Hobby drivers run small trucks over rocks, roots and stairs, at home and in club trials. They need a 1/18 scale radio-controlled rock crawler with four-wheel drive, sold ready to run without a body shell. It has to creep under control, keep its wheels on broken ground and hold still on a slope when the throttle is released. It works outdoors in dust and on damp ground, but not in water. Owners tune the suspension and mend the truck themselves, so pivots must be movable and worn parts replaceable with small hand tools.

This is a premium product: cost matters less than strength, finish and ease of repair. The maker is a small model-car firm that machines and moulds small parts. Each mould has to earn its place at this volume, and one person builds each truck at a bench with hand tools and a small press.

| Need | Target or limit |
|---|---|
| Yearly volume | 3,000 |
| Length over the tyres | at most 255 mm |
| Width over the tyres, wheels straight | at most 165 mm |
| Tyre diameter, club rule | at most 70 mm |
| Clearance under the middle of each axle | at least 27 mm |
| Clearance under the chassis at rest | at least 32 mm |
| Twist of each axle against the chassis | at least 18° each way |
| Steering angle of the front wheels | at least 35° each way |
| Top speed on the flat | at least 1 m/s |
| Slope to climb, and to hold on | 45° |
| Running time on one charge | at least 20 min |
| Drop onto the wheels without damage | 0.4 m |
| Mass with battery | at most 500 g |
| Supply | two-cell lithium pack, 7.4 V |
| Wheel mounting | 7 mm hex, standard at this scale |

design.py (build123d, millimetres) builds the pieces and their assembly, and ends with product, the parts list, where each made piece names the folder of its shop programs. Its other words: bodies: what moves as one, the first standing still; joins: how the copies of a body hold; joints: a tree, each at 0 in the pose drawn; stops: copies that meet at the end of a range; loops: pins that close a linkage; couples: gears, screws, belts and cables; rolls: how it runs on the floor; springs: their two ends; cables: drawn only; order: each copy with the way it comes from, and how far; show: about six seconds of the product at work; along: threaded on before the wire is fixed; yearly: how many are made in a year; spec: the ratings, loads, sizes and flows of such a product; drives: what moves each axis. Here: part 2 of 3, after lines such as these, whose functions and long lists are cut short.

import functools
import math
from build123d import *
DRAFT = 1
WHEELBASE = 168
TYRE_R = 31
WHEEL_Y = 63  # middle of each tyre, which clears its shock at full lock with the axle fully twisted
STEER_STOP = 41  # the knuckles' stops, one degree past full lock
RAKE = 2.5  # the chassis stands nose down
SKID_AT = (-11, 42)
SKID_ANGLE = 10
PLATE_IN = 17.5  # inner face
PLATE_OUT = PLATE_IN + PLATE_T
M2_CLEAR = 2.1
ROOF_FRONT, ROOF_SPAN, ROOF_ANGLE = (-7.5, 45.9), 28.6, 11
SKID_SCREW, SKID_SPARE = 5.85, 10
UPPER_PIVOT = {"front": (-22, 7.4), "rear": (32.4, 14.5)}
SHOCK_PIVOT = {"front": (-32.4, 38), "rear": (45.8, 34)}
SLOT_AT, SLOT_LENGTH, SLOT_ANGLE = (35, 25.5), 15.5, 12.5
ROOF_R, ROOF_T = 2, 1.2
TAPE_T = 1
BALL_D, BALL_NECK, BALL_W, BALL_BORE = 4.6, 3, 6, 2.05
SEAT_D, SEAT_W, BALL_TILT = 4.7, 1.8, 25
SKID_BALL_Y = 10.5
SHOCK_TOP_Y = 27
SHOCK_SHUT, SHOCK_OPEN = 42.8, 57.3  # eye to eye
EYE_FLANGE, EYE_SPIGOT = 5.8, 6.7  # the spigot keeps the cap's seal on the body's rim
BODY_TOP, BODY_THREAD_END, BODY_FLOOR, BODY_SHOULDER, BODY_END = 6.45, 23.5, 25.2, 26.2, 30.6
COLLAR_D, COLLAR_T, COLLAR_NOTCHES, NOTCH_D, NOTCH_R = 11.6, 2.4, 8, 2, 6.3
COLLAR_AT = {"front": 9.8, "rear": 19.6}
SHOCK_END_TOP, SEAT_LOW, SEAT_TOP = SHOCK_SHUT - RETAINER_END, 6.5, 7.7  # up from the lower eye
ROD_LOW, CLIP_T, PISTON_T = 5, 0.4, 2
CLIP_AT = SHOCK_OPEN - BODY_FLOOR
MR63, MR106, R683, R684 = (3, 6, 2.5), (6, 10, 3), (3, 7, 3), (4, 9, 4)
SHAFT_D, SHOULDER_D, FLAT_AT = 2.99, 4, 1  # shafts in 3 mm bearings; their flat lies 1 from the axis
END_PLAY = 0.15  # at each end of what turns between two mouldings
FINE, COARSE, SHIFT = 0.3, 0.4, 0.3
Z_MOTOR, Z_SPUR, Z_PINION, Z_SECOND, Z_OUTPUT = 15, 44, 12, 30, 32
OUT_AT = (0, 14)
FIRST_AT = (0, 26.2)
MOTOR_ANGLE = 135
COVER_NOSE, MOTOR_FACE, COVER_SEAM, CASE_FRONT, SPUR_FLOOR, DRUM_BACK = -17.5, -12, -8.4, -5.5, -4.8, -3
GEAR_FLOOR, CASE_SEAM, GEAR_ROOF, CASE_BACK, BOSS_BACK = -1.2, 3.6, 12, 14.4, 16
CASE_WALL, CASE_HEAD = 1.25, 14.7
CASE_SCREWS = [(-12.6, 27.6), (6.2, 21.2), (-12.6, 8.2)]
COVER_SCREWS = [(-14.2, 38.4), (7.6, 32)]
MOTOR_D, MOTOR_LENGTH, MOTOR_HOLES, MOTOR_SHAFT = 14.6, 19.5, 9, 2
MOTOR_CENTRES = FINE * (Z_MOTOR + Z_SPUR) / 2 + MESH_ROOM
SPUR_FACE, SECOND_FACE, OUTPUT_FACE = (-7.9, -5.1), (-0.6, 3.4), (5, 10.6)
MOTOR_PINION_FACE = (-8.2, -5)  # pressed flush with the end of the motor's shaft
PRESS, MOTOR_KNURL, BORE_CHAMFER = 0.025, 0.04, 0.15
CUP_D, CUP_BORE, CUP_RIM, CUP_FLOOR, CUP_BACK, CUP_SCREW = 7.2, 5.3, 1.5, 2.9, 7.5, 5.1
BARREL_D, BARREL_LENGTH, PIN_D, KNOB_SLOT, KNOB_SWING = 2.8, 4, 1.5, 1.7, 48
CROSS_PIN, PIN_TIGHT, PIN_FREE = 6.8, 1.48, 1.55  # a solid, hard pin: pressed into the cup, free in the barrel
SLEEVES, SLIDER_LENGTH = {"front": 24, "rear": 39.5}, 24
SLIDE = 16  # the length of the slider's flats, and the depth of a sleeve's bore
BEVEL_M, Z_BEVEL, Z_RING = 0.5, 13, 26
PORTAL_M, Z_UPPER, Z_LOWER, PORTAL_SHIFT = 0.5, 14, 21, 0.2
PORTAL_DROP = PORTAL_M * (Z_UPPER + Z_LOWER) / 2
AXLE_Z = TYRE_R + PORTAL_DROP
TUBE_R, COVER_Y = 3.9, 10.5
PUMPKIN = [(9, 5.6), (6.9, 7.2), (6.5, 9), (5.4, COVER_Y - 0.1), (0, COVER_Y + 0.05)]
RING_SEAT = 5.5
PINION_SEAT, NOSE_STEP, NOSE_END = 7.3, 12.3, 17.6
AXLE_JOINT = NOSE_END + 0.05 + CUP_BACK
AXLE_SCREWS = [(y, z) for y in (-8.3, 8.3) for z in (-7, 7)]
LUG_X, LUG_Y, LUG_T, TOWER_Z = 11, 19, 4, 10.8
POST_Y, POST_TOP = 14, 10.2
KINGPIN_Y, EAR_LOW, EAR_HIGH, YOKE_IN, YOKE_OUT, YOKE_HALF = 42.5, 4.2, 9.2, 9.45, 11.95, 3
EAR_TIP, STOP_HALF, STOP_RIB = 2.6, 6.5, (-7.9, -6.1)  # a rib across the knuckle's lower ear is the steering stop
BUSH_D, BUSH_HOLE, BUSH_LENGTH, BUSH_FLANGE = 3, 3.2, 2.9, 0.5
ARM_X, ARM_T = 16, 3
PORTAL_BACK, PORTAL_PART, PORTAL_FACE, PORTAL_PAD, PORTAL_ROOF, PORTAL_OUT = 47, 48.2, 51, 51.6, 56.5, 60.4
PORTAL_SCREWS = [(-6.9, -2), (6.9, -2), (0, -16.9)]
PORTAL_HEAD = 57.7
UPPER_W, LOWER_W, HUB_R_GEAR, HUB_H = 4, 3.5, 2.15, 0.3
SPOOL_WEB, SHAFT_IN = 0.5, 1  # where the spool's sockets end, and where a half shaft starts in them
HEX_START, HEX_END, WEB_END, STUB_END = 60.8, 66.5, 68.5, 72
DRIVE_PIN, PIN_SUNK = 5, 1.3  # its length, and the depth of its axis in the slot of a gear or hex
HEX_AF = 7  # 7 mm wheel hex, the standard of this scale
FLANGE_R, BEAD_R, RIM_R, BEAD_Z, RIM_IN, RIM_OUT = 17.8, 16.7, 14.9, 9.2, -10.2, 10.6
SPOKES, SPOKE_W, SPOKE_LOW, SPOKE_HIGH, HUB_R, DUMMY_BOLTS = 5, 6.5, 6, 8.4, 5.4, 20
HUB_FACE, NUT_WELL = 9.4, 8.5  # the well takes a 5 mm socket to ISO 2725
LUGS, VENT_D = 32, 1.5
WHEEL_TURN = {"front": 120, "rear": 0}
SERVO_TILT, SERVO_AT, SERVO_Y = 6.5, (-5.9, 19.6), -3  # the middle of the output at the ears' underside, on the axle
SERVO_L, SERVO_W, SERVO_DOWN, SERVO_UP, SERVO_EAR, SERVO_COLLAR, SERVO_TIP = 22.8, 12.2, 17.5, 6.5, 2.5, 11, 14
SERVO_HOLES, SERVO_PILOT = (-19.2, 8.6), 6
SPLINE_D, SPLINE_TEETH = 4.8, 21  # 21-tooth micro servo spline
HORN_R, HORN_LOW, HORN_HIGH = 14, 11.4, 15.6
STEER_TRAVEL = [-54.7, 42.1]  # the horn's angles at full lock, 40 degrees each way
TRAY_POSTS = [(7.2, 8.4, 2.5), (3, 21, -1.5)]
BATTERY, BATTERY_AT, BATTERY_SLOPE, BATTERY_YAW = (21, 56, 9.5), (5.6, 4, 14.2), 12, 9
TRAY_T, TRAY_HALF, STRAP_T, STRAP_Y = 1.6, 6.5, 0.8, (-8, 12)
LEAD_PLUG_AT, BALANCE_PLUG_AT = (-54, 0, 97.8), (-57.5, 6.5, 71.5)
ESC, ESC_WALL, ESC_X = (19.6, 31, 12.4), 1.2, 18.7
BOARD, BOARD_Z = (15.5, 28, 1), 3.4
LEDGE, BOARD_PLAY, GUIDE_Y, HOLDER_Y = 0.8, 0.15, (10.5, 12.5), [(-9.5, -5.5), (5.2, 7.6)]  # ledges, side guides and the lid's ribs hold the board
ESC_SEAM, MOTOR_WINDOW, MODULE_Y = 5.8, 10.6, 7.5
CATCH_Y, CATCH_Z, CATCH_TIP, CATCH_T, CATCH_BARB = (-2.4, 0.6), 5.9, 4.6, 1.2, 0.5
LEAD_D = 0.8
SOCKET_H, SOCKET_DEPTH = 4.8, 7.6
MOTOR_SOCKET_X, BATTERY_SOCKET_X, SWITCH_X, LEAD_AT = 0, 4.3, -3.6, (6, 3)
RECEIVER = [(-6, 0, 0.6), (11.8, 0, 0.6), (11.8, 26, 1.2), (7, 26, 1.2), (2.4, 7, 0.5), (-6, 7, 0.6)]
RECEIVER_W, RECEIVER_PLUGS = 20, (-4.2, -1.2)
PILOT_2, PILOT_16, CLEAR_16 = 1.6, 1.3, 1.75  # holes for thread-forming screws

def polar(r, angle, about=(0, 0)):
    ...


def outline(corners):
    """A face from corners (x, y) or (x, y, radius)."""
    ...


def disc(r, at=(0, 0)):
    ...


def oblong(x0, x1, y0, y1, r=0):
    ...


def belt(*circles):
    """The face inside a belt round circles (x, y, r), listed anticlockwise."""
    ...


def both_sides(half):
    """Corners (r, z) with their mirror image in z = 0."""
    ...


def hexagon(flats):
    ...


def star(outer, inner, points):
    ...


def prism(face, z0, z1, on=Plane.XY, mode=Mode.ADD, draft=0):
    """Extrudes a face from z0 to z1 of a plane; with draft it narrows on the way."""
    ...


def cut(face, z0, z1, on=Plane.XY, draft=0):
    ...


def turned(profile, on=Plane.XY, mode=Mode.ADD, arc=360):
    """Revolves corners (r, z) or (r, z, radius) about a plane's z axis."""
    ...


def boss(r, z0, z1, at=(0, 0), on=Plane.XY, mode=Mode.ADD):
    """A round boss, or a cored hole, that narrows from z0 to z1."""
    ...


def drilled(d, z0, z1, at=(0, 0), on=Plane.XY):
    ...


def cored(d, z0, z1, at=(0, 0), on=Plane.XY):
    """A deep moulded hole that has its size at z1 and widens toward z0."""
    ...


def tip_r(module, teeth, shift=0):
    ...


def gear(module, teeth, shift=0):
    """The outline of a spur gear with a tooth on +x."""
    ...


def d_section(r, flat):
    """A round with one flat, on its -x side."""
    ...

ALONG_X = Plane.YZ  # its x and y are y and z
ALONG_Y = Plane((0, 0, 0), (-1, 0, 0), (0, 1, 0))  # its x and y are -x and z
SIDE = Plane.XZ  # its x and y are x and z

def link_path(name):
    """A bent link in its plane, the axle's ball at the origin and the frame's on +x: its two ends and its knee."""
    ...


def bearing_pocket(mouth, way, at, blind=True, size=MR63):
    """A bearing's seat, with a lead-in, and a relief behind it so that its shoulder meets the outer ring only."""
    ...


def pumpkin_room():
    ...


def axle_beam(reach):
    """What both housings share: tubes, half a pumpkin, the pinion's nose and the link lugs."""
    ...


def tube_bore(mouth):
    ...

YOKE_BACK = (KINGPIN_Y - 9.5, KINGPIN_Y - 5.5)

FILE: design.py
@functools.cache
def kingpin_yoke():
    back, throat = YOKE_BACK
    tip = KINGPIN_Y + YOKE_HALF
    half = [(back, YOKE_OUT, 4), (tip + 1, YOKE_OUT), (tip + 1, YOKE_IN), (throat, YOKE_IN, 1.5)]
    fork = outline(both_sides(half))
    with BuildPart() as yoke:
        prism(fork, 0, YOKE_HALF, ALONG_X, draft=0.6)
        prism(fork, 0, -YOKE_HALF, ALONG_X, draft=0.6)
        prism(outline([(-4, back - 1), (4, back - 1), (4, KINGPIN_Y - 1.2), (YOKE_HALF, tip, 2.6), (-YOKE_HALF, tip, 2.6), (-4, KINGPIN_Y - 1.2)]), -13, 13, mode=Mode.INTERSECT)
        drilled(BUSH_HOLE, -13, 13, (0, KINGPIN_Y))
        for turn in (-STEER_STOP, STEER_STOP):  # the faces that the knuckle's rib meets
            cut(Pos(0, KINGPIN_Y) * Rot(0, 0, turn) * oblong(-STOP_HALF - 1, STOP_HALF + 1, -EAR_TIP, 0), STOP_RIB[0] - 0.3, STOP_RIB[1] + 0.3)
    return yoke.part


def make_front_housing():
    yoke = kingpin_yoke()
    with BuildPart() as housing:
        axle_beam(YOKE_BACK[1] - 0.5)
        for turn, y in ((0, POST_Y), (180, -POST_Y)):
            add(Rot(0, 0, turn) * yoke)
            prism(disc(2.3, (0, y)), 2, POST_TOP)  # posts for the servo mount
            drilled(PILOT_2, POST_TOP, 4, (0, y))
        tube_bore(YOKE_BACK[1] + 0.1)
    return housing.part


# A portal's pieces have y up from the half shaft and z running out along it, from the truck's middle.
LOWER_AT = (0, -PORTAL_DROP)


def portal_outline(grow):
    return belt((0, 0, tip_r(PORTAL_M, Z_UPPER, PORTAL_SHIFT) + grow), (*LOWER_AT, tip_r(PORTAL_M, Z_LOWER, -PORTAL_SHIFT) + grow))


def portal_plate():
    """The inner half of a portal box, with a spigot for the cover."""
    for z in (PORTAL_BACK, PORTAL_FACE):
        prism(portal_outline(1.3), PORTAL_PART, z, draft=DRAFT)
        for at in PORTAL_SCREWS:
            boss(1.9, PORTAL_PART, z, at)
    prism(portal_outline(0.2), PORTAL_FACE, PORTAL_PAD)
    bearing_pocket(PORTAL_PAD, -1, (0, 0), blind=False, size=R683)
    bearing_pocket(PORTAL_PAD, -1, LOWER_AT, size=R683)
    for at in PORTAL_SCREWS:
        drilled(PILOT_16, PORTAL_BACK, PORTAL_FACE, at)


@functools.cache
def rear_portal():
    with BuildPart() as portal:
        portal_plate()
        cut(outline([(-10, PORTAL_BACK + 0.2), (0, PORTAL_BACK), (10, PORTAL_BACK + 0.2), (10, PORTAL_BACK - 1), (-10, PORTAL_BACK - 1)]), -25, 25, SIDE)
        prism(outline([(-2, PORTAL_BACK - 13), (-15, PORTAL_BACK + 0.5), (-2, PORTAL_BACK + 0.5)]), -1, 1, ALONG_X)  # gusset
    return portal.part


def make_rear_housing():
    portal = rear_portal()
    with BuildPart() as housing:
        axle_beam(PORTAL_BACK + 1)
        for side in (-1, 1):
            add(portal_place(side) * portal)
        tube_bore(PORTAL_PAD - R683[2])
    return housing.part


def make_axle_cover():
    with BuildPart() as cover:
        turned(both_sides(PUMPKIN), Plane((0, 0, 0), (0, 0, -1), (0, 1, 0)), arc=180)
        for at in AXLE_SCREWS:
            boss(1.9, 0, -4, at, ALONG_X)
        pumpkin_room()
        drilled(3.8, -COVER_Y - 1, COVER_Y + 1, on=ALONG_Y)
        for at in AXLE_SCREWS:
            drilled(CLEAR_16, 0, -4, at, ALONG_X)
            boss(1.7, -9, -4, at, ALONG_X, Mode.SUBTRACT)
    return cover.part


@functools.cache
def knuckle_lugs():
    """The two ears for the kingpin screws, and the steering arm toward +x."""
    lean = (PORTAL_PART - KINGPIN_Y) * math.tan(math.radians(0.6))
    with BuildPart() as lugs:
        for low, high in ((EAR_LOW, EAR_HIGH), (-EAR_HIGH, -EAR_LOW)):
            prism(oblong(-2.7, 2.7, low - lean, high + lean, 0.4), PORTAL_PART, KINGPIN_Y - 3, draft=0.6)
        top = PORTAL_FACE - 0.2
        for z in (KINGPIN_Y - 3, PORTAL_FACE):
            prism(oblong(5, ARM_X + 3, -ARM_T / 2 - lean, ARM_T / 2 + lean, 0.4), PORTAL_PART, z, draft=0.6)
        prism(outline([(-2.9, top), (-2.65, KINGPIN_Y - EAR_TIP, 2.4), (2.65, KINGPIN_Y - EAR_TIP, 2.4), (2.9, PORTAL_BACK + 0.5), (6.5, PORTAL_BACK + 0.5),
                       (ARM_X - 1.8, KINGPIN_Y - 2.7, 2), (ARM_X + 2.6, KINGPIN_Y - 2.7, 2.6), (ARM_X + 2.9, PORTAL_PART), (ARM_X - 5, top)]), -12, 12, SIDE, Mode.INTERSECT)
        drilled(PILOT_16, PORTAL_BACK - 2, PORTAL_FACE, PORTAL_SCREWS[1])
    return lugs.part


def make_right_knuckle():
    lugs = knuckle_lugs()
    with BuildPart() as knuckle:
        portal_plate()
        add(lugs)
        prism(oblong(-2.7, 2.7, EAR_LOW, EAR_HIGH, 0.4), PORTAL_PART, PORTAL_PART + 1)
        prism(oblong(-STOP_HALF, STOP_HALF, *STOP_RIB, 0.3), PORTAL_PART, KINGPIN_Y - EAR_TIP, draft=0.6)
        for way in (-1, 1):
            drilled(PILOT_2, way * 3, way * 10, (0, KINGPIN_Y), SIDE)
        drilled(M2_CLEAR, -2, 2, (ARM_X, KINGPIN_Y), SIDE)
    return knuckle.part


def make_left_knuckle():
    right = make_right_knuckle()
    with BuildPart() as knuckle:
        add(right)
        mirror(about=Plane.YZ, mode=Mode.REPLACE)
    return knuckle.part


def make_kingpin_bush():
    with BuildPart() as bush:
        turned([(BALL_BORE / 2, 0), (BUSH_D / 2 - 0.1, 0), (BUSH_D / 2, 0.2), (BUSH_D / 2, BUSH_LENGTH), (2.2, BUSH_LENGTH), (2.2, BUSH_LENGTH + BUSH_FLANGE), (BALL_BORE / 2, BUSH_LENGTH + BUSH_FLANGE)])
    return bush.part


def make_portal_cover():
    with BuildPart() as cover:
        prism(portal_outline(1.3), PORTAL_FACE, PORTAL_HEAD, draft=DRAFT)
        for at in ((0, 0), LOWER_AT):
            boss(R683[1] / 2 + 1.2, PORTAL_HEAD, PORTAL_OUT, at)
        boss(R683[1] / 2 + 0.7, PORTAL_OUT, PORTAL_OUT + 0.4)  # the upper bearing's cap, stepped in to clear the hex's corners
        for at in PORTAL_SCREWS:
            boss(1.9, PORTAL_FACE, PORTAL_HEAD, at)
        cut(portal_outline(0.3), PORTAL_FACE, PORTAL_ROOF, draft=0.6)
        bearing_pocket(PORTAL_ROOF, 1, (0, 0), size=R683)
        bearing_pocket(PORTAL_ROOF, 1, LOWER_AT, blind=False, size=R683)
        for at in PORTAL_SCREWS:
            cored(CLEAR_16, PORTAL_FACE, PORTAL_HEAD, at)
    return cover.part


UPPER_GEAR = PORTAL_PAD + END_PLAY + HUB_H
LOWER_GEAR = UPPER_GEAR + UPPER_W - LOWER_W
GEAR_PIN_Y, HEX_PIN_Y = LOWER_GEAR + PIN_SUNK, HEX_START + PIN_SUNK


def gear_hub(face, way):
    """It bears on a bearing's inner ring."""
    turned([(0, face), (HUB_R_GEAR, face), (HUB_R_GEAR - 0.1, face + way * HUB_H), (0, face + way * HUB_H)])


def pin_slot():
    """A closed slot, which keeps a drive pin in."""
    half, side = DRIVE_PIN / 2 + 0.15, PIN_D / 2 + 0.05
    return oblong(-half, half, -side, side, 0.3)


def make_portal_pinion():
    with BuildPart() as pinion:
        prism(gear(PORTAL_M, Z_UPPER, PORTAL_SHIFT), 0, UPPER_W)
        gear_hub(0, -1)
        gear_hub(UPPER_W, 1)
        cut(d_section(1.55, FLAT_AT + 0.05), -1, UPPER_W + 1)
    return pinion.part


def make_portal_wheel():
    with BuildPart() as wheel:
        prism(gear(PORTAL_M, Z_LOWER, -PORTAL_SHIFT), 0, LOWER_W)
        gear_hub(LOWER_W, 1)
        drilled(3.1, -1, LOWER_W + 1)
        cut(pin_slot(), 0, PIN_SUNK + PIN_D / 2)
    return wheel.part


STUB_START, STUB_COLLAR = PORTAL_PAD - R683[2] + 0.1, PORTAL_PAD + END_PLAY
STUB = [(SHAFT_D / 2 - 0.2, STUB_START), (SHAFT_D / 2, STUB_START + 0.2), (SHAFT_D / 2, STUB_COLLAR), (HUB_R_GEAR, STUB_COLLAR), (HUB_R_GEAR, LOWER_GEAR),
        (SHAFT_D / 2, LOWER_GEAR), (SHAFT_D / 2, WEB_END - 1.6), (1.25, WEB_END - 1.35), (1.25, STUB_END - 0.3), (0.95, STUB_END)]


def make_stub_axle():
    """Its collar and the gear's hub hold it between its two bearings."""
    with BuildPart() as stub:
        turned([(0, STUB_START), *STUB, (0, STUB_END)])
        for y in (GEAR_PIN_Y, HEX_PIN_Y):
            drilled(PIN_FREE, -2, 2, (0, y), ALONG_X)
    return stub.part


def make_wheel_hex():
    with BuildPart() as hub:
        prism(hexagon(HEX_AF), HEX_START, HEX_END)
        drilled(3.1, HEX_START, HEX_END)
        cut(pin_slot(), HEX_START, HEX_PIN_Y + PIN_D / 2)
    return hub.part


# ---------------------------------------------------------------- wheels
def make_wheel():
    seat, web, socket = HEX_END - WHEEL_Y, WEB_END - WHEEL_Y, 0.3
    with BuildPart() as wheel:
        with BuildSketch(Plane.XY.offset(SPOKE_LOW)):  # five spokes, each with one radial edge
            with PolarLocations(0, SPOKES):
                add(oblong(0, RIM_R + 0.2, 0, SPOKE_W))
            Circle(6.6)
            Circle(RIM_R + 0.5, mode=Mode.INTERSECT)
        extrude(amount=SPOKE_HIGH - SPOKE_LOW)
        with BuildSketch(Plane.XY.offset(SPOKE_HIGH - 0.5)):
            with PolarLocations(0, SPOKES):
                add(outline([(5.9, 1.1, 0.6), (14, 1.1, 0.6), (13, 5.4, 0.6), (4.6, 5.4, 0.6)]))
        extrude(amount=1, mode=Mode.SUBTRACT)
        with BuildSketch(Plane.XY.offset(SPOKE_LOW)):
            with PolarLocations(0, SPOKES):
                add(outline([(6.6, 2.1, 0.7), (10.6, 2.1, 0.7), (10, 4.4, 0.7), (6, 4.4, 0.7)]))
        extrude(amount=3, mode=Mode.SUBTRACT)
        turned([(15.65, RIM_IN), (FLANGE_R, RIM_IN, 0.3), (FLANGE_R, -BEAD_Z), (BEAD_R, -BEAD_Z), (BEAD_R, BEAD_Z), (FLANGE_R, BEAD_Z), (FLANGE_R, RIM_OUT, 0.4),
                (RIM_R + 0.3, RIM_OUT), (RIM_R, RIM_OUT - 0.6), (RIM_R - 0.1, SPOKE_LOW), (15.4, SPOKE_LOW)])
        turned([(0, socket), (HUB_R, socket), (HUB_R + 0.1, SPOKE_LOW + 0.5), (HUB_R, HUB_FACE, 0.5), (0, HUB_FACE)])
        cored(NUT_WELL, HUB_FACE, web)
        cut(hexagon(HEX_AF + 0.15), socket, seat, draft=0.6)
        drilled(3.1, seat, web)
        drilled(VENT_D, RIM_R - 1, BEAD_R + 1, on=ALONG_X)  # lets the tyre breathe
        with BuildSketch(Plane.XY.offset(RIM_OUT - 0.4)):  # the beadlock look: pockets between dummy bolts
            with PolarLocations(0, DUMMY_BOLTS, 180 / DUMMY_BOLTS):
                add(outline([(15.7, -1.3), (17, -0.9), (17, 0.9), (15.7, 1.3)]))
        extrude(amount=1, mode=Mode.SUBTRACT)
        with Locations((0, 0, RIM_OUT)):
            with PolarLocations(16.4, DUMMY_BOLTS):
                Cylinder(0.5, 0.8)
    return wheel.part


def make_mirrored_wheel():
    """The front left wheel, whose spokes lean the other way."""
    original = make_wheel()
    with BuildPart() as wheel:
        add(original)
        mirror(about=Plane.XZ, mode=Mode.REPLACE)
    return wheel.part


TYRE_OUTSIDE = [(29.5, 4, 20), (29, 10.2, 2.2), (23, 11, 18), (FLANGE_R + 0.1, 10.1), (FLANGE_R + 0.1, BEAD_Z - 0.03), (BEAD_R + 0.03, BEAD_Z - 0.03), (BEAD_R + 0.03, 7.4)]
TYRE_INSIDE = [(28.15, 4, 15), (27.7, 8.7, 1.5), (23, 9.4, 12), (19, 8.5), (18.2, 7.4)]


def make_tyre():
    pitch = 360 / LUGS

    def block(profile, arc, at):
        return Solid.revolve(SIDE * outline(profile), arc, Axis.Z).rotate(Axis.Z, at - arc / 2)

    def sipe(r0, r1, floor):
        return Solid.extrude(Plane.XY.offset(floor) * oblong(r0, r1, -0.35, 0.35), (0, 0, math.copysign(2, floor)))

    tread = []
    for way in (-1, 1):
        shoulder = [(28.6, way * 5), (TYRE_R, way * 5.2), (TYRE_R - 0.3, way * 9.4), (29.3, way * 10.6), (28.3, way * 10.6), (28.3, way * 8.6)]
        middle = [(28.8, way * 0.5), (TYRE_R, way * 0.7), (TYRE_R, way * 4), (28.8, way * 4.2)]
        shield = outline([(24.2, 0), (25.7, -1.4), (27.9, -1.9), (27.9, 1.9), (25.7, 1.4)])
        tooth = Solid.extrude(Plane.XY.offset(way * 9.8) * shield, (0, 0, way * 1.3)) - sipe(25.8, 27.3, way * 10.8)
        lug = block(shoulder, 6.8, 0) - sipe(29.4, 30.2, way * 9.6)
        for k in range(LUGS):
            tread += [lug.rotate(Axis.Z, k * pitch), block(middle, 7, (k + 0.5 + way * 0.22) * pitch), tooth.rotate(Axis.Z, k * pitch)]
    with BuildPart() as tyre:
        turned(both_sides(TYRE_OUTSIDE + TYRE_INSIDE[::-1]))
        for way in (-1, 1):  # the ridge between sidewall and tread
            turned([(27.7, way * 9.9), (28.2, way * 9.9), (28.2, way * 10.75), (27.7, way * 10.75)])
        add(tread)
    return tyre.part


def make_tyre_foam():
    with BuildPart() as foam:
        turned(both_sides([(27.3, 8.3, 2.5), (20, 8.3), (18.6, 6.9), (BEAD_R + 0.1, 6.9)]))
    return foam.part


# ---------------------------------------------------------------- steering and battery
def make_servo_horn():
    with BuildPart() as horn:
        prism(belt((0, 0, 3.9), (0, -HORN_R, 2.5)), HORN_LOW, HORN_HIGH, draft=DRAFT)
        cut(star(SPLINE_D / 2 + 0.05, SPLINE_D / 2 - 0.25, SPLINE_TEETH), HORN_LOW, SERVO_TIP)
        cut(belt((0, -5.6, 1.6), (0, -9.6, 1.2)), HORN_LOW, SERVO_TIP, draft=DRAFT)
        drilled(M2_CLEAR, HORN_LOW, HORN_HIGH)
        drilled(PILOT_2, HORN_LOW, HORN_HIGH, (0, -HORN_R))
    return horn.part


def make_servo_mount():
    """x runs rearward along the servo's axis from its ears."""
    deck, on_axle = -SERVO_W / 2 - 0.2, Plane(MOUNT.inverse())
    with BuildPart() as mount:
        prism(outline([(0, -24.5, 0.5), (9.6, -24.5, 1), (9.6, -2.8), (4.2, -2.8, 0.5), (4.2, 2.8, 0.5), (9.6, 2.8), (9.6, 23.6, 1), (0, 23.6, 0.5)]), deck, deck - 6, draft=0.6)
        for x, y, top in TRAY_POSTS:
            boss(2.3, deck, top, (x, y))
        for y in SERVO_HOLES:
            prism(oblong(-0.06, SERVO_PILOT + 1, SERVO_Y + y - 2.2, SERVO_Y + y + 2.2, 0.3), deck, 2.3, draft=0.6)
            drilled(PILOT_2, -1, SERVO_PILOT, (SERVO_Y + y, 0), ALONG_X)
        for x, y, top in TRAY_POSTS:
            drilled(PILOT_2, top, top - 5.2, (x, y))
        cut(oblong(-20, 20, -30, 30), POST_TOP, 0, on_axle)
        for y in (-POST_Y, POST_Y):
            cut(disc(1.35, (0, y)), POST_TOP + 1.5, POST_TOP, on_axle, draft=SERVO_TILT + DRAFT)
            cut(disc(2.55, (0, y)), POST_TOP + 5, POST_TOP + 1.5, on_axle, draft=SERVO_TILT + DRAFT)
    return mount.part


def make_battery_tray():
    """In the servo mount's coordinates."""
    bed = Plane(BATTERY_PLACE * Pos(0, 0, -BATTERY[2] / 2))
    with BuildPart() as tray:
        for x, y, top in TRAY_POSTS:
            boss(3.1, 12, top, (x, y))
        cut(oblong(-30, 30, -40, 40), -0.5, 20, bed)
        extrude(bed * oblong(-TRAY_HALF, TRAY_HALF, -26, 25, 1.5), TRAY_T / bed.z_dir.Z, dir=(0, 0, -1))
        for x, y, top in TRAY_POSTS:
            boss(2.15, 12, top + 1.5, (x, y), mode=Mode.SUBTRACT)
            drilled(M2_CLEAR, top, top + 2, (x, y))
    return tray.part


# ---------------------------------------------------------------- speed controller: z up from its case's floor
ESC_LID = ESC[2] - ESC_WALL
BOARD_TOP = BOARD_Z + BOARD[2]


def make_controller_case():
    x, y = ESC[0] / 2, ESC[1] / 2
    with BuildPart() as case:
        prism(oblong(-x, x, -y, y, 0.8), ESC_LID, ESC_SEAM, draft=0.6)
        prism(oblong(0.2 - x, x - 0.2, 0.2 - y, y - 0.2, 0.7), ESC_SEAM, 0, draft=0.6)
        cut(oblong(ESC_WALL - x, x - ESC_WALL, ESC_WALL - y, y - ESC_WALL, 0.4), ESC_LID, ESC_WALL, draft=0.6)
        edge = BOARD[0] / 2 + BOARD_PLAY
        guide = [(edge, BOARD_Z), (edge, BOARD_TOP), (edge + 0.7, BOARD_TOP + 1.2), (x - 0.6, BOARD_TOP + 1.2), (x - 0.6, BOARD_Z)]
        for way in (-1, 1):
            prism(oblong(*sorted((way * (BOARD[0] / 2 - LEDGE), way * (x - 0.6))), -GUIDE_Y[1], GUIDE_Y[1]), ESC_WALL, BOARD_Z)
            for end in (-1, 1):
                prism(outline([(way * across, z) for across, z in guide]), end * GUIDE_Y[0], end * GUIDE_Y[1], ALONG_Y)
        cut(oblong(-MOTOR_WINDOW / 2, MOTOR_WINDOW / 2, -y - 1, 2 - y), ESC_LID, BOARD_TOP - 0.6, draft=DRAFT)
        cut(oblong(-7.9, 7.9, y - 2, y + 1), ESC_LID, BOARD_TOP - 0.6, draft=DRAFT)
        cut(oblong(-x - 1, x + 1, LEAD_AT[1] - 1.6, LEAD_AT[1] + 1.6), ESC_LID, ESC_LID - LEAD_D, draft=DRAFT)  # the lid grips both leads in these notches
        cut(oblong(CATCH_Y[0] - 0.2, CATCH_Y[1] + 0.2, CATCH_TIP - 0.2, CATCH_Z + 0.1), -x - 1, x + 1, ALONG_X)  # for the lid's barbs
    return case.part


def make_controller_lid():
    x, y = ESC[0] / 2, ESC[1] / 2
    with BuildPart() as lid:
        prism(oblong(-x, x, -y, y, 0.8), ESC_LID, ESC[2])
        for way in (-1, 1):
            for span in HOLDER_Y:  # ribs hold the board down
                prism(oblong(*sorted((way * (BOARD[0] / 2 - LEDGE), way * (x - ESC_WALL - 0.15))), *span), ESC_LID, BOARD_TOP, draft=0.6)
            prism(oblong(-7.9, 7.9, *sorted((way * (y - ESC_WALL - 0.1), way * (y - 2.4)))), ESC_LID, ESC_LID - 1.4)
            face, back = x - ESC_WALL - 0.15, x - ESC_WALL - 0.15 - CATCH_T
            barb = [(back, ESC_LID), (back, CATCH_TIP), (face, CATCH_TIP), (face + CATCH_BARB, CATCH_Z - 0.15), (face + CATCH_BARB, CATCH_Z), (face, CATCH_Z), (face, ESC_LID)]
            prism(outline([(-way * across, z) for across, z in barb]), *CATCH_Y, ALONG_Y)
    return lid.part


def make_controller_board():
    with BuildPart() as board:
        prism(oblong(-BOARD[0] / 2, BOARD[0] / 2, -BOARD[1] / 2, BOARD[1] / 2), 0, BOARD[2])
    return board.part


def make_foam_tape():
    with BuildPart() as tape:
        prism(oblong(-8, 8, -10, 10, 0.5), 0, TAPE_T)
    return tape.part


# ---------------------------------------------------------------- bought parts
def socket_screw(d, length):
    head = {1.6: 3, 2: 3.8}[d] / 2
    with BuildPart() as screw:
        turned([(0, -length), (d * 0.38, -length), (d / 2, 0.24 - length), (d / 2, 0), (head, 0), (head, d - 0.2), (head - 0.15, d), (0, d)])
        cut(hexagon(1.5), d, d * 0.45)
    return screw.part


def set_screw(d, length):
    with BuildPart() as screw:
        turned([(0, -length), (d * 0.38, -length), (d / 2, d * 0.12 - length), (d / 2, 0), (0, 0)])
        cut(hexagon({2: 0.9, 2.5: 1.3}[d]), 0, -1)
    return screw.part


def lock_nut(d, flats, high, whole):
    with BuildPart() as nut:
        prism(hexagon(flats), 0, high)
        turned([(0, high), (flats * 0.47, high), (flats * 0.4, whole), (0, whole)])
        drilled(d, 0, whole)
    return nut.part


def ring(bore, outside, width):
    with BuildPart() as part:
        prism(disc(outside / 2), 0, width)
        drilled(bore, 0, width)
    return part.part


def hard_pin(length):
    with BuildPart() as pin:
        turned(both_sides([(PIN_D / 2, length / 2 - 0.15), (PIN_D / 2 - 0.1, length / 2), (0, length / 2)]))
    return pin.part


def o_ring(bore, cord):
    with BuildPart() as seal:
        Torus((bore + cord) / 2, cord / 2)
    return seal.part


def make_e_clip():
    with BuildPart() as clip:
        prism(disc(2), 0, CLIP_T)
        drilled(1.5, 0, CLIP_T)
        cut(outline([(0, -0.64), (0.6, -0.64), (2.2, -1.1), (2.2, 1.1), (0.6, 0.64), (0, 0.64)]), 0, CLIP_T)
    return clip.part


def make_motor_stator():
    """The motor's face is z = 0; its shaft points to +z."""
    with BuildPart() as stator:
        turned([(1.05, 0), (MOTOR_D / 2, 0), (MOTOR_D / 2, -3), (2.5, -3), (2.5, -4), (5.9, -4), (5.9, 2 - MOTOR_LENGTH), (1.05, 2 - MOTOR_LENGTH)])
        for x in (-MOTOR_HOLES / 2, MOTOR_HOLES / 2):
            drilled(1.6, 0, -3, (x, 0))
    return stator.part

def make_motor_rotor():
    r, shaft, knurl = MOTOR_D / 2, MOTOR_SHAFT / 2, (MOTOR_SHAFT + MOTOR_KNURL) / 2
    with BuildPart() as rotor:
        turned([(0, 7), (0.8, 7), (knurl, 6.8), (knurl, 4), (shaft, 3.8), (shaft, 1.9 - MOTOR_LENGTH), (6.1, 1.6 - MOTOR_LENGTH),
                (6.1, -3.6), (r, -3.6), (r, 0.8 - MOTOR_LENGTH), (r - 0.8, -MOTOR_LENGTH), (0, -MOTOR_LENGTH)])
        with PolarLocations(4, 5):
            Hole(1.3)
    return rotor.part


def make_servo_case():
    """Its ears' underside is z = 0 and its output turns about z; the longer end lies at +x."""
    near, half = -SERVO_W / 2, SERVO_W / 2
    with BuildPart() as case:
        prism(oblong(near, near + SERVO_L, -half, half, 0.6), -SERVO_DOWN, SERVO_UP)
        for z in (-SERVO_DOWN + 4, 3.4):
            cut(oblong(near - 1, near + SERVO_L + 1, -half - 1, half + 1) - oblong(near + 0.2, near + SERVO_L - 0.2, 0.2 - half, half - 0.2), z, z + 0.25)
        prism(oblong(-SERVO_HOLES[1] - 2.25, -SERVO_HOLES[0] + 2.25, -half, half, 1), 0, SERVO_EAR)
        prism(disc(4.6), SERVO_UP, SERVO_COLLAR)
        prism(disc(2.8, (6.2, 0)), SERVO_UP, SERVO_COLLAR - 0.5)
        drilled(SPLINE_D + 0.2, SERVO_COLLAR - 3, SERVO_COLLAR)
        for x in SERVO_HOLES:
            drilled(M2_CLEAR, 0, SERVO_EAR, (-x, 0))
    return case.part


def make_servo_output():
    with BuildPart() as output:
        prism(disc(SPLINE_D / 2 + 0.05), SERVO_COLLAR - 3, SERVO_COLLAR + 0.2)
        prism(star(SPLINE_D / 2, SPLINE_D / 2 - 0.3, SPLINE_TEETH), SERVO_COLLAR, SERVO_TIP)
        drilled(2, SERVO_TIP, SERVO_TIP - 4.2)
    return output.part


def make_battery():
    with BuildPart() as battery:
        Box(*BATTERY)
        fillet(battery.edges(), 1.8)
        for way in (-1, 1):  # its sleeve leaves the taped ends open
            cut(oblong(2.4 - BATTERY[0] / 2, BATTERY[0] / 2 - 2.4, 2 - BATTERY[2] / 2, BATTERY[2] / 2 - 2, 2.6), way * BATTERY[1] / 2, way * (BATTERY[1] / 2 - 0.4), ALONG_Y)
    return battery.part


def make_battery_strap():
    """Round the battery and its tray, punched for the tray's middle boss, which keeps it."""
    x, z, (post_x, post_y, top) = BATTERY[0] / 2, BATTERY[2] / 2, TRAY_POSTS[0]

    def loop(grow):
        half = [(TRAY_HALF + grow / 4, -z - TRAY_T - grow), (x + grow, -z - grow, 1.8 + grow), (x + grow, z + grow, 1.8 + grow)]
        return outline(half + [(-across, *rest) for across, *rest in half[::-1]])

    with BuildPart() as strap:
        prism(loop(STRAP_T), *STRAP_Y, ALONG_Y)
        prism(oblong(-x + 2, -1, *STRAP_Y, 2), z + STRAP_T, z + 2 * STRAP_T)  # its free end
        cut(loop(0), *STRAP_Y, ALONG_Y)
        drilled(6.6, top - 4, top + 7, (post_x, post_y), Plane(BATTERY_PLACE.inverse()))
    return strap.part


def make_lead_plug():
    """A mated pair of two-pole housings, with the latch's wings."""
    with BuildPart() as plug:
        prism(oblong(-7.8, 2.6, -2, 2, 0.3), -2.4, 2.4)
        prism(oblong(-3.6, 2.6, -1.6, 1.6, 0.3), -4, 4)
        prism(oblong(2.6, 7.8, -1.6, 1.6, 0.3), -2.3, 2.3)
        for z in (-0.9, 0.9):
            cut(oblong(2.6, 4.4, -2, -1.1), z - 0.3, z + 0.3)
        drilled(0.9, 2, 1.4, on=ALONG_Y)
    return plug.part


def board_socket(poles):
    """A 2.0 mm side-entry socket with its plug in; its mouth is y = 0 and it stands on z = 0."""
    half = poles + 0.95
    with BuildPart() as socket:
        prism(oblong(-half, half, 0, SOCKET_DEPTH - 1.6), 0, SOCKET_H)
        prism(oblong(0.1 - half, half - 0.1, -1.4, 0), 0.3, SOCKET_H - 0.2)
        cut(oblong(-0.5, 0.5, -1.4, 2), SOCKET_H - 0.6, SOCKET_H)
    return socket.part


def make_power_switch():
    with BuildPart() as switch:
        prism(oblong(-3.4, 3.4, 0, 2.8), 0, 3)
        prism(oblong(-1.4, -0.1, -1.5, 0), 0.8, 2.2)
    return switch.part


def make_receiver():
    with BuildPart() as receiver:
        prism(outline(RECEIVER), -RECEIVER_W / 2, RECEIVER_W / 2, SIDE)
        chamfer(receiver.edges().group_by(Axis.Y)[0] + receiver.edges().group_by(Axis.Y)[-1], 0.4)
        for x in RECEIVER_PLUGS:  # sockets for 2.54 mm three-pin servo plugs
            cut(oblong(x - 1.3, x + 1.3, -4, 4), 3, 8)
    return receiver.part


def small_block(x, y, z):
    with BuildPart() as block:
        prism(oblong(-x / 2, x / 2, -y / 2, y / 2, 0.3), 0, z)
    return block.part


# ---------------------------------------------------------------- places
def frame_at(origin, z_dir, x_dir):
    """A place whose z is z_dir and whose x lies as near to x_dir as it can."""
    z = Vector(z_dir).normalized()
    return Location(Plane(Vector(origin), Vector(x_dir) - z * Vector(x_dir).dot(z), z))


def point(place, *at):
    return (place * Pos(*at)).position


def way(place, *direction):
    return point(place, *direction) - place.position


def portal_place(side):
    return frame_at((0, 0, 0), (0, side, 0), (-side, 0, 0))


def meeting(a, ra, b, rb):
    """The point ra from a and rb from b, left of the line from a to b."""
    span = math.dist(a, b)
    return polar(ra, heading(a, b) + math.degrees(math.acos((span ** 2 + ra ** 2 - rb ** 2) / (2 * span * ra))), a)


def heading(a, b):
    return math.degrees(math.atan2(b[1] - a[1], b[0] - a[0]))


X, Y, Z = Vector(1, 0, 0), Vector(0, 1, 0), Vector(0, 0, 1)
ENDS, SIDES = {"front": -1, "rear": 1}, {"left": -1, "right": 1}
STROKES = [f"{end} {side} shock stroke" for end in ENDS for side in SIDES]
RIDE_HEIGHT, TWISTED = dict.fromkeys(STROKES, 0), (-4.8, -2, -4, -10)
SECOND_AT = meeting(OUT_AT, COARSE * (Z_PINION + Z_OUTPUT) / 2, FIRST_AT, COARSE * (Z_PINION + Z_SECOND) / 2)
MOTOR_AT = polar(MOTOR_CENTRES, MOTOR_ANGLE, FIRST_AT)
MOTOR_SCREWS = [polar(MOTOR_HOLES / 2, MOTOR_ANGLE + turn, MOTOR_AT) for turn in (-90, 90)]
SHOCK_STAND = SHOCK_TOP_Y - BALL_W / 2 - PLATE_OUT
CLIP_GROOVES = (CLIP_AT, CLIP_AT + CLIP_T + PISTON_T + 0.05)

CHASSIS = Pos(SKID_AT[0], 0, SKID_AT[1]) * Rot(0, -RAKE, 0)
SKID = CHASSIS * Rot(0, -SKID_ANGLE, 0)
GEARBOX = SKID * frame_at((0, 0, 0), X, Y)
ROOF = CHASSIS * Pos(ROOF_FRONT[0], 0, ROOF_FRONT[1]) * Rot(0, -ROOF_ANGLE, 0)
CONTROLLER = ROOF * Pos(ESC_X, 0, -ROOF_R - TAPE_T - ESC[2])
TRAY = CHASSIS * Pos(SLOT_AT[0], 0, SLOT_AT[1]) * Rot(0, -SLOT_ANGLE, 0)
RADIO = TRAY * Pos(0, 0, 1 + TAPE_T)
AXLES = {"front": Pos(-WHEELBASE / 2, 0, AXLE_Z), "rear": Pos(WHEELBASE / 2, 0, AXLE_Z) * Rot(0, 0, 180)}
MOUNT = Pos(SERVO_AT[0], 0, SERVO_AT[1]) * Rot(0, -SERVO_TILT, 0)
SERVO = AXLES["front"] * MOUNT * frame_at((0, SERVO_Y, 0), -X, -Y)
BATTERY_PLACE = Pos(BATTERY_AT) * Rot(0, 0, BATTERY_YAW) * Rot(-BATTERY_SLOPE, 0, 0)
PACK = AXLES["front"] * MOUNT * BATTERY_PLACE
LEAD_PLUG = Pos(LEAD_PLUG_AT) * Rot(0, 3, 0)
HORN_BALL = point(SERVO, 0, -HORN_R, HORN_HIGH + BALL_W / 2)
DRAG_BALL = point(AXLES["front"], -ARM_X, KINGPIN_Y, (ARM_T + BALL_W) / 2)


def on_plate(at, y):
    return point(CHASSIS, at[0], y, at[1])


def on_axle(end, x, y, z):
    """x toward the chassis, y to the truck's right."""
    return point(AXLES[end], x, 0, z) + Y * y


def link_balls(end, level, side):
    if level == "lower":
        return on_axle(end, LUG_X, side * (LUG_Y - (LUG_T + BALL_W) / 2), 0), point(SKID, ENDS[end] * SKID_SCREW, side * SKID_BALL_Y, 0)
    return on_axle(end, LUG_X, side * (LUG_T + BALL_W) / 2, TOWER_Z), on_plate(UPPER_PIVOT[end], side * (PLATE_IN - BALL_W / 2))


def shock_eyes(end, side):
    return on_plate(SHOCK_PIVOT[end], side * SHOCK_TOP_Y), on_axle(end, LUG_X, side * (LUG_Y + (LUG_T + BALL_W) / 2), 0)


def shaft_centres(end):
    z = CASE_FRONT - 0.3 - CUP_BACK if end == "front" else BOSS_BACK + 0.3 + CUP_BACK
    return point(GEARBOX, *OUT_AT, z), on_axle(end, AXLE_JOINT, 0, 0)


# ---------------------------------------------------------------- copies, bodies, joints and the order of assembly
places, bodies = {}, {"frame": []}
joins, joints, loops, couples, stops, springs, order = [], [], [], [], [], [], []


def copy(name, place, body="frame"):
    places.setdefault(name, []).append(place)
    bodies.setdefault(body, []).append(f"{name}-{len(places[name])}")
    return bodies[body][-1]


def put(copies, side=None, travel=20):
    step = {"put": [copies] if isinstance(copies, str) else list(copies)}
    return step if side is None else {**step, "from": Vector(side).normalized(), "travel": travel}


def group(name, steps):
    order.append({"group": name, "steps": steps})
    return "@" + name


def screw(name, at, outward, body="frame"):
    """A screw or nut that bears on the work at a point, and the step that puts it in."""
    across = X if abs(Vector(outward).normalized().X) < 0.7 else Y
    return put(copy(name, frame_at(at, outward, across), body), outward, 5 if "nut" in name else 24)


def bearing(size, place, fixed, turning):
    return [copy(f"{size} outer ring", place, fixed), copy(f"{size} inner ring", place, turning)]


def joint(name, kind, on, moves, at, axis, **more):
    joints.append({"name": name, "type": kind, "on": on, "moves": moves, "at": at, "axis": Vector(axis).normalized(), **more})


def couple(follows, drive, ratio, wheel, pinion):
    couples.append({"follows": follows, "drive": drive, "ratio": ratio, "between": [wheel, pinion]})


def meshed(angle, teeth, toward, driven):
    """How far a wheel is turned to mesh with a driver that is turned by angle; toward is the driver's heading to it."""
    return toward + 180 + 180 / driven - (angle - toward) * teeth / driven


def ball_end(name, at, toward, axis, body, holder):
    """An eye with its ball snapped in: the eye's copy, and the step that presses the ball in. The ball is clamped to its holder."""
    along = (toward - at).normalized()
    across = Vector(axis) - along * along.dot(Vector(axis))
    return copy(name, frame_at(at, across, along), body), put(copy("Pivot ball", frame_at(at, axis, along), holder), across, 7)


def ball_joints(name, on, at, to, other, screw_way=Y, swing=30):
    # the range is that of the ball in its eye; on the truck the shocks' stops end the travel sooner
    joint(name, "ball", on, name, at, screw_way, range={"tilt": [-BALL_TILT, BALL_TILT], "lean": [-BALL_TILT, BALL_TILT], "turn": [-swing, swing]})
    if to:
        loops.append({"type": "ball", "between": [name, to], "at": other, "axis": Y})


def cup_joint(cup, at, cup_way, shaft_way, pin_way, bodies_of):
    """Barrel and pin between a cup and a ball-ended shaft; gives the steps that add barrel, cup and pin, and the barrel's axis."""
    barrel_way = Vector(pin_way).cross(shaft_way).normalized()
    barrel = copy("Joint barrel", frame_at(at, barrel_way, shaft_way), bodies_of[0])
    pin = copy("Cross pin", frame_at(at, pin_way, barrel_way), bodies_of[1])
    joins.append([pin, cup, "press"])
    return [put(barrel, barrel_way, 6), put(cup, cup_way, 8), put(pin, pin_way, 8)], barrel_way


def build_gearbox():
    axis = way(GEARBOX, 0, 0, 1)

    def at(centre, z=0, turn=0):
        return GEARBOX * Pos(*centre, z) * Rot(0, 0, turn)

    flipped = Rot(180, 0, 0)
    turn = {"spur": meshed(0, Z_MOTOR, heading(MOTOR_AT, FIRST_AT), Z_SPUR), "second": meshed(0, Z_PINION, heading(FIRST_AT, SECOND_AT), Z_SECOND),
            "output": meshed(0, Z_PINION, heading(SECOND_AT, OUT_AT), Z_OUTPUT)}
    stator, rotor = copy("Motor stator", at(MOTOR_AT, MOTOR_FACE, MOTOR_ANGLE - 90)), copy("Motor rotor", at(MOTOR_AT, MOTOR_FACE), "rotor")
    pinion = copy("Motor pinion", at(MOTOR_AT, MOTOR_PINION_FACE[1]) * flipped, "rotor")
    first, spur = copy("First shaft", at(FIRST_AT), "first shaft"), copy("Spur wheel", at(FIRST_AT, SPUR_FACE[0], turn["spur"]), "first shaft")
    second, middle = copy("Second shaft", at(SECOND_AT), "second shaft"), copy("Second wheel", at(SECOND_AT, SECOND_FACE[0], turn["second"]), "second shaft")
    output, last = copy("Output shaft", at(OUT_AT, 0, -90), "output"), copy("Output wheel", at(OUT_AT, OUTPUT_FACE[1], turn["output"]) * flipped, "output")
    joins.extend([[pinion, rotor, "press"], [spur, first, "press"], [middle, second, "press"], [last, output, "press"]])
    for name, centre in (("output", OUT_AT), ("second shaft", SECOND_AT), ("first shaft", FIRST_AT), ("rotor", MOTOR_AT)):
        joint(name, "hinge", "frame", name, point(GEARBOX, *centre, 0), axis)
    couple("second shaft", "output", -Z_OUTPUT / Z_PINION, second, last)
    couple("first shaft", "second shaft", -Z_SECOND / Z_PINION, first, middle)
    couple("rotor", "first shaft", -Z_SPUR / Z_MOTOR, pinion, spur)
    shafts = (("output", OUT_AT, "Sealed MR63"), ("second shaft", SECOND_AT, "MR63"), ("first shaft", FIRST_AT, "MR63"))  # only the output leaves the case
    back = group("gearbox back", [put(copy("Gearbox back", GEARBOX)), *(put(bearing(size, at(c, GEAR_ROOF), "frame", b), -axis) for b, c, size in shafts)])
    mount = group("motor on its mount", [
        put(copy("Motor mount", GEARBOX)), put(bearing("MR63", at(FIRST_AT, COVER_SEAM - MR63[2]), "frame", "first shaft"), axis),
        put(copy("Motor plate", at(MOTOR_AT, MOTOR_FACE, MOTOR_ANGLE)), -axis), put([stator, rotor], -axis),
        *(screw("Screw M1.6x6", point(GEARBOX, *c, COVER_SEAM), axis) for c in MOTOR_SCREWS), put(pinion, axis)])
    # each wheel is pressed on its shaft at the bench, before the shaft meets a bearing
    return group("gearbox", [
        put(copy("Gearbox case", GEARBOX)), *(put(bearing(size, at(c, GEAR_FLOOR - MR63[2]), "frame", b), axis) for b, c, size in shafts[:2]),
        put(group("second gear", [put(second), put(middle, -axis)]), axis, 25),
        put(group("output gear", [put(output), put(last, axis)]), axis, 25), put(back, axis),
        *(screw("Plastic screw 2x16", point(GEARBOX, *c, CASE_HEAD), axis) for c in CASE_SCREWS),
        put(group("first gear", [put(first), put(spur, -axis)]), -axis, 25), put(mount, -axis), *(screw("Plastic screw 2x10", point(GEARBOX, *c, DRUM_BACK), axis) for c in COVER_SCREWS)])


def build_drive_shaft(end):
    """Gives the half that goes on the gearbox and the half that goes on the axle, each with its steps."""
    top, foot = shaft_centres(end)
    along, halves = (foot - top).normalized(), []
    for centre, name, shaft_way, cup_way, owner in ((top, "sleeve", along, way(SKID, -ENDS[end], 0, 0), "output"), (foot, "slider", -along, X * ENDS[end], f"{end} pinion")):
        flat = way(SKID, 0, 0, -1) if name == "sleeve" else -Z
        shaft = copy(f"{end.title()} sleeve" if name == "sleeve" else "Shaft slider", frame_at(centre, shaft_way, Y.cross(shaft_way)), f"{end} {name}")
        cup = copy("Drive cup", frame_at(centre, cup_way, flat), owner)
        steps, barrel_way = cup_joint(cup, centre, cup_way, shaft_way, Y, (f"{end} {name} barrel", owner))
        grub = copy("Set screw M2x2.5", frame_at(centre + cup_way * CUP_SCREW + flat * (FLAT_AT + 2.5), flat, Y), owner)
        halves.append((group(f"{end} {name} with its cup", [put(shaft), *steps]), -cup_way, grub, flat))
    joint(f"{end} upper pin", "hinge", "output", f"{end} sleeve barrel", top, Y)
    joint(f"{end} upper barrel", "hinge", f"{end} sleeve barrel", f"{end} sleeve", top, barrel_way)
    overlap = SLEEVES[end] + SLIDER_LENGTH - (foot - top).length
    joint(f"{end} shaft slide", "slide", f"{end} sleeve", f"{end} slider", top + along * SLEEVES[end], along,
          range=[round(overlap - SLIDE, 1), round(overlap, 1)], comes_out=True)  # from the flats' shoulder until the halves part
    joint(f"{end} lower barrel", "hinge", f"{end} slider", f"{end} slider barrel", foot, barrel_way)
    loops.extend({"between": [f"{end} slider barrel", f"{end} pinion"], "at": foot + Y * y, "axis": Y} for y in (-1.2, 1.2))
    return halves


def build_link(end, level, side_name):
    name, side = f"{end} {level} {side_name} link", SIDES[side_name]
    piece = f"{end.title()} {level} link"
    foot, top = link_balls(end, level, side)
    plane = frame_at(foot, (top - foot).cross(Z), top - foot)
    start, knee, finish = (point(plane, *p) for p in link_path(piece))
    steps = [put(copy(piece, plane, name))]
    for tip, ball, holder in ((start, foot, f"{end} axle"), (finish, top, "frame")):
        out = (ball - knee).normalized()
        stud = copy("Stud M2.5x10", frame_at(tip + out * 5, out, Y), name)
        eye, snap = ball_end("Rod end", ball, knee, Y, name, holder)
        steps += [put(stud, out, 8), put(eye, out, 8), snap]
    carries_axle = level == "lower" and side < 0
    ball_joints(name, "frame", top, None if carries_axle else f"{end} axle", foot)
    if carries_axle:
        joint(f"{end} axle", "ball", name, f"{end} axle", foot, Y, range=[-BALL_TILT, BALL_TILT])
    return group(name, steps)


def build_shock(end, side_name):
    """Gives the shock, and the step for its top ball, which goes on the side plate first."""
    name, rod_name = f"{end} {side_name} shock", f"{end} {side_name} shock rod"
    top, foot = shock_eyes(end, SIDES[side_name])
    down, length = (foot - top).normalized(), (foot - top).length
    upper, lower = frame_at(top, down, Y), frame_at(foot, -down, Y)
    body, cap = copy("Shock body", upper, name), copy("Shock cap", upper, name)
    eye, eye_ball = ball_end("Shock eye", top, foot, Y, name, "frame")
    end_piece, end_ball = ball_end("Shock end", foot, top, Y, rod_name, f"{end} axle")
    clips = [copy("E-clip", lower * Pos(0, 0, z + 0.02), rod_name) for z in CLIP_GROOVES]
    rod = group(rod_name, [put(copy("Shock rod", lower, rod_name)), put(clips[0], way(lower, -1, 0, 0), 5),
                           put(copy("Piston", lower * Pos(0, 0, CLIP_AT + CLIP_T + 0.04), rod_name), -down, 6), put(clips[1], way(lower, -1, 0, 0), 5)])
    retainer = copy("Seal retainer", upper, name)
    spring = copy(f"{end.title()} spring", upper * Pos(0, 0, COLLAR_AT[end] + COLLAR_T), rod_name)
    head = group(f"{name} cap", [put(cap), put(eye, down, 12), put(copy("Cap seal", upper * Pos(0, 0, (EYE_FLANGE + BODY_TOP) / 2), name), down, 6)])
    steps = [put(body), put(rod, -down, 50), *(put(copy("Rod seal", upper * Pos(0, 0, BODY_END - z), name), down, 20) for z in (1.75, 0.65)), put(retainer, down, 25),
             put(copy("Shock collar", upper * Pos(0, 0, COLLAR_AT[end]), name), down, 40), put(head, -down, 6),
             put(spring, down, 35), put(copy("Spring seat", lower, rod_name), down, 6), put(end_piece, down, 8), end_ball]
    ball_joints(name, "frame", top, None, foot)
    travel = [round(SHOCK_SHUT - length, 2), round(SHOCK_OPEN - length, 2)]
    joint(f"{name} stroke", "slide", name, rod_name, top + down * BODY_SHOULDER, down, range=travel, lifted=True)
    loops.append({"type": "ball", "between": [rod_name, f"{end} axle"], "at": foot, "axis": Y})
    stops.extend([{"joint": f"{name} stroke", "at": travel[0], "between": [end_piece, retainer]}, {"joint": f"{name} stroke", "at": travel[1], "between": [clips[0], body]}])
    springs.append({"copy": spring, "from": [name, top + down * (COLLAR_AT[end] + COLLAR_T)], "to": [rod_name, foot - down * SEAT_TOP]})
    return group(name, steps), eye_ball


def build_portal(end, side_name):
    """The steps from the half shaft out to the hex, and those that fit the wheel."""
    side, axle, spool = SIDES[side_name], f"{end} axle", f"{end} spool"
    place, out = Pos(AXLES[end].position) * portal_place(side), Y * side
    wheel, steered = f"{end} {side_name} wheel", end == "front"
    box, upper = (f"{side_name} knuckle", f"{side_name} portal cup") if steered else (axle, spool)
    lower = place * Pos(*LOWER_AT, 0) * Rot(0, 0, -90)
    inner = [put(bearing("683", at * Pos(0, 0, PORTAL_PAD - R683[2]), box, turning), out, 6) for at, turning in ((place, upper), (lower, wheel))]
    if steered:
        centre = point(place, 0, 0, KINGPIN_Y)
        shaft, cup = copy("Front half shaft", frame_at(centre, -out, Z), spool), copy("Portal cup", frame_at(centre, out, Z), upper)
        pieces, barrel_way = cup_joint(cup, centre, out, -out, X, (f"{side_name} barrel", upper))
        carrier = copy(f"{side_name.title()} knuckle", place, box)
        knuckle = group(box, [put(carrier), *inner])
        steps = [put(group(f"{side_name} half shaft", [put(shaft), *pieces]), out, 50), put(knuckle, out)]
        for up in (Z, -Z):
            steps += [put(copy("Kingpin bush", frame_at(centre + up * EAR_HIGH, up, X), box), up, 6),
                      screw("Plastic screw 2x8", centre + up * (EAR_HIGH + BUSH_LENGTH + BUSH_FLANGE), up, box)]
        joint(f"{side_name} kingpin", "hinge", axle, box, centre, Z, range=[-STEER_STOP, STEER_STOP])
        stops.extend({"joint": f"{side_name} kingpin", "at": at, "between": [carrier, "Front housing-1"]} for at in (-STEER_STOP, STEER_STOP))
        joint(f"{side_name} barrel", "hinge", spool, f"{side_name} barrel", centre, barrel_way)
        joint(upper, "hinge", box, upper, point(place, 0, 0, PORTAL_PAD), Y)
        loops.extend({"between": [f"{side_name} barrel", upper], "at": centre + X * x, "axis": X} for x in (-1.2, 1.2))
    else:
        steps = [*inner, put(copy("Rear half shaft", frame_at(point(place, 0, 0, SHAFT_IN), out, Z), spool), out, 62)]
    pinion, gear_wheel = copy("Portal pinion", place * Pos(0, 0, UPPER_GEAR) * Rot(0, 0, -90), upper), copy("Portal wheel", lower * Pos(0, 0, LOWER_GEAR), wheel)
    pins = [copy("Drive pin", lower * Pos(0, 0, y) * Rot(0, 90, 0), wheel) for y in (GEAR_PIN_Y, HEX_PIN_Y)]
    stub = group(f"{wheel} stub", [put(copy("Stub axle", lower, wheel)), put(pins[0], Z, 6), put(gear_wheel, out)])
    cover = group(f"{wheel} cover", [put(copy("Portal cover", place, box)),
                                     *(put(bearing("683", at * Pos(0, 0, PORTAL_ROOF), box, turning), -out, 8) for at, turning in ((place, upper), (lower, wheel)))])
    steps += [put(pinion, out, 10), put(stub, out, 10), put(cover, out), *(screw("Plastic screw 1.6x10", point(place, *at, PORTAL_HEAD), out, box) for at in PORTAL_SCREWS),
              put(pins[1], -Z, 8), put(copy("Wheel hex", lower, wheel), out, 12)]
    middle = lower * Pos(0, 0, WHEEL_Y) * Rot(0, 0, WHEEL_TURN[end])
    rim, tyre = copy("Mirrored wheel" if wheel == "front left wheel" else "Wheel", middle, wheel), copy("Tyre", middle, wheel)
    shod = group(wheel, [put(rim), put(group(f"{wheel} tyre", [put(tyre), put(copy("Tyre foam", middle, wheel), out, 25)]), -out, 25)])
    joins.append([tyre, rim, "glue"])
    joint(wheel, "hinge", box, wheel, middle.position, Y)
    couple(wheel, upper, -Z_UPPER / Z_LOWER, gear_wheel, pinion)
    return steps, [put(shod, out), screw("Lock nut M2.5", point(lower, 0, 0, WEB_END), out, wheel)]


def build_steering():
    axle, mount, forward = "front axle", AXLES["front"] * MOUNT, way(SERVO, 0, 0, 1)
    up = way(mount, 0, 0, 1)
    steps = [put(copy("Servo mount", mount, axle), Z), *(screw("Plastic screw 2x6", on_axle("front", 0, y, POST_TOP + 1.5), Z, axle) for y in (-POST_Y, POST_Y)),
             put([copy("Servo case", SERVO, axle), copy("Servo output", SERVO, "horn")], forward, 30),
             *(screw("Plastic screw 2x8", point(SERVO, -x, 0, SERVO_EAR), forward, axle) for x in SERVO_HOLES),
             put(copy("Servo horn", SERVO, "horn"), forward, 6), screw("Screw M2x5", point(SERVO, 0, 0, HORN_HIGH), forward, "horn")]
    low = {name: on_axle("front", -ARM_X, side * KINGPIN_Y, -(ARM_T + BALL_W) / 2) for name, side in SIDES.items()}
    rods = (("tie rod", ((low["right"], Z, "right knuckle"), (low["left"], Z, "left knuckle"))), ("drag link", ((HORN_BALL, forward, "horn"), (DRAG_BALL, Z, "right knuckle"))))
    for name, ((a, a_axis, a_body), (b, b_axis, b_body)) in rods:
        build = [put(copy(name.capitalize(), frame_at((a + b) / 2, b - a, Z), name))]
        for at, other, axis, holder in ((a, b, a_axis, a_body), (b, a, b_axis, b_body)):
            eye, snap = ball_end("Rod end", at, other, axis, name, holder)
            build += [put(eye, at - other, 8), snap]
        steps.append(put(group(name, build), -X))
        ball_joints(name, a_body, a, b_body, b, a_axis, 70)
    steps += [screw("Plastic screw 2x10", HORN_BALL + forward * BALL_W / 2, forward, "horn"),
              screw("Screw M2x20", DRAG_BALL + Z * BALL_W / 2, Z, "right knuckle"), screw("Screw M2x12", low["left"] + Z * (ARM_T + BALL_W / 2), Z, "left knuckle"),
              *(screw("Lock nut M2", low[name] - Z * BALL_W / 2, -Z, f"{name} knuckle") for name in SIDES),
              put(copy("Battery tray", mount, axle), up), *(screw("Plastic screw 2x6", point(mount, x, y, top + 1.5), up, axle) for x, y, top in TRAY_POSTS)]
    joint("steer", "hinge", axle, "horn", SERVO.position, forward, range=STEER_TRAVEL)
    return steps


def build_axle(end, slider):
    """The bare axle, and the steps that later fit its wheels."""
    place, axle, inward = AXLES[end], f"{end} axle", X * -ENDS[end]
    pinion = copy("Bevel pinion", place * frame_at((0, 0, 0), X, -Y), f"{end} pinion")
    spool = place * frame_at((0, 0, 0), Y, X)
    ring_gear = copy("Ring gear", spool, f"{end} spool")
    joint(f"{end} pinion", "hinge", axle, f"{end} pinion", point(place, PINION_SEAT, 0, 0), X)
    joint(f"{end} spool", "hinge", axle, f"{end} spool", place.position, Y)
    if end == "front":
        joints[-1]["after"] = RIDE_HEIGHT
        couple("front pinion", "front spool", Z_RING / Z_BEVEL, pinion, ring_gear)
    else:
        couple("rear spool", "rear pinion", Z_BEVEL / Z_RING, ring_gear, pinion)
    carrier = group(f"{end} spool", [put(ring_gear), *(put(bearing("MR106", spool * Pos(0, 0, z), axle, f"{end} spool"), way(spool, 0, 0, z), 6) for z in (RING_SEAT, -RING_SEAT - MR106[2]))])
    steps = [put(copy(f"{end.title()} housing", place, axle)),
             *(put(bearing(size, place * frame_at((x, 0, 0), X, Y), axle, f"{end} pinion"), side)
               for size, x, side in (("684", PINION_SEAT, -inward), ("Sealed MR63", NOSE_END - MR63[2], inward))),
             put(pinion, -inward, 25), put(carrier, -inward), put(copy("Axle cover", place, axle), -inward),
             *(screw("Plastic screw 1.6x8", point(place, -4, y, z), -inward, axle) for y, z in AXLE_SCREWS), put(slider[0], slider[1], 8), put(slider[2], slider[3], 5)]
    wheels = []
    for name in SIDES:
        portal, wheel = build_portal(end, name)
        steps, wheels = steps + portal, wheels + wheel
    return group(axle, steps), wheels


def build_side(side_name, shocks):
    """A plate with its upper links and its shocks' balls, screwed on at the bench, where a socket reaches each nut."""
    side = SIDES[side_name]
    out, steps = Y * side, [put(copy("Side plate", CHASSIS * Pos(0, PLATE_OUT if side > 0 else -PLATE_IN, 0) * Rot(90, 0, 0)))]
    for end in ENDS:
        link, pivot, top = build_link(end, "upper", side_name), UPPER_PIVOT[end], SHOCK_PIVOT[end]
        steps += [screw("Screw M2x10", on_plate(pivot, side * PLATE_OUT), out), put(link, -out), screw("Lock nut M2", on_plate(pivot, side * (PLATE_IN - BALL_W)), -out)]
        stud = group(f"{end} {side_name} ball on its screw", [
            put(shocks[end, side_name][1]["put"]), screw("Screw M2x16", on_plate(top, side * (SHOCK_TOP_Y + BALL_W / 2)), out),
            put(copy("Shock spacer", frame_at(on_plate(top, side * PLATE_OUT), out, X)), -out)])
        steps += [put(stud, out), screw("Lock nut M2", on_plate(top, side * PLATE_IN), -out)]
    return group(f"{side_name} side", steps)


def hang_axle(end, axle, shocks):
    """The axle goes onto its drive shaft and its upper links are screwed to it; then each shock snaps onto its ball, and one screw takes it and the lower link."""
    top, foot = shaft_centres(end)
    body = f"{end} axle"
    steps = [put(axle, foot - top, 70), screw("Screw M2x20", on_axle(end, LUG_X, -LUG_T / 2 - BALL_W, TOWER_Z), -Y, body),
             screw("Lock nut M2", on_axle(end, LUG_X, LUG_T / 2 + BALL_W, TOWER_Z), Y, body)]
    for name, side in SIDES.items():
        steps += [put(shocks[end, name][0], Y * side, 12), screw("Plastic screw 2x20", on_axle(end, LUG_X, side * (LUG_Y + LUG_T / 2 + BALL_W), 0), Y * side, body)]
    return steps
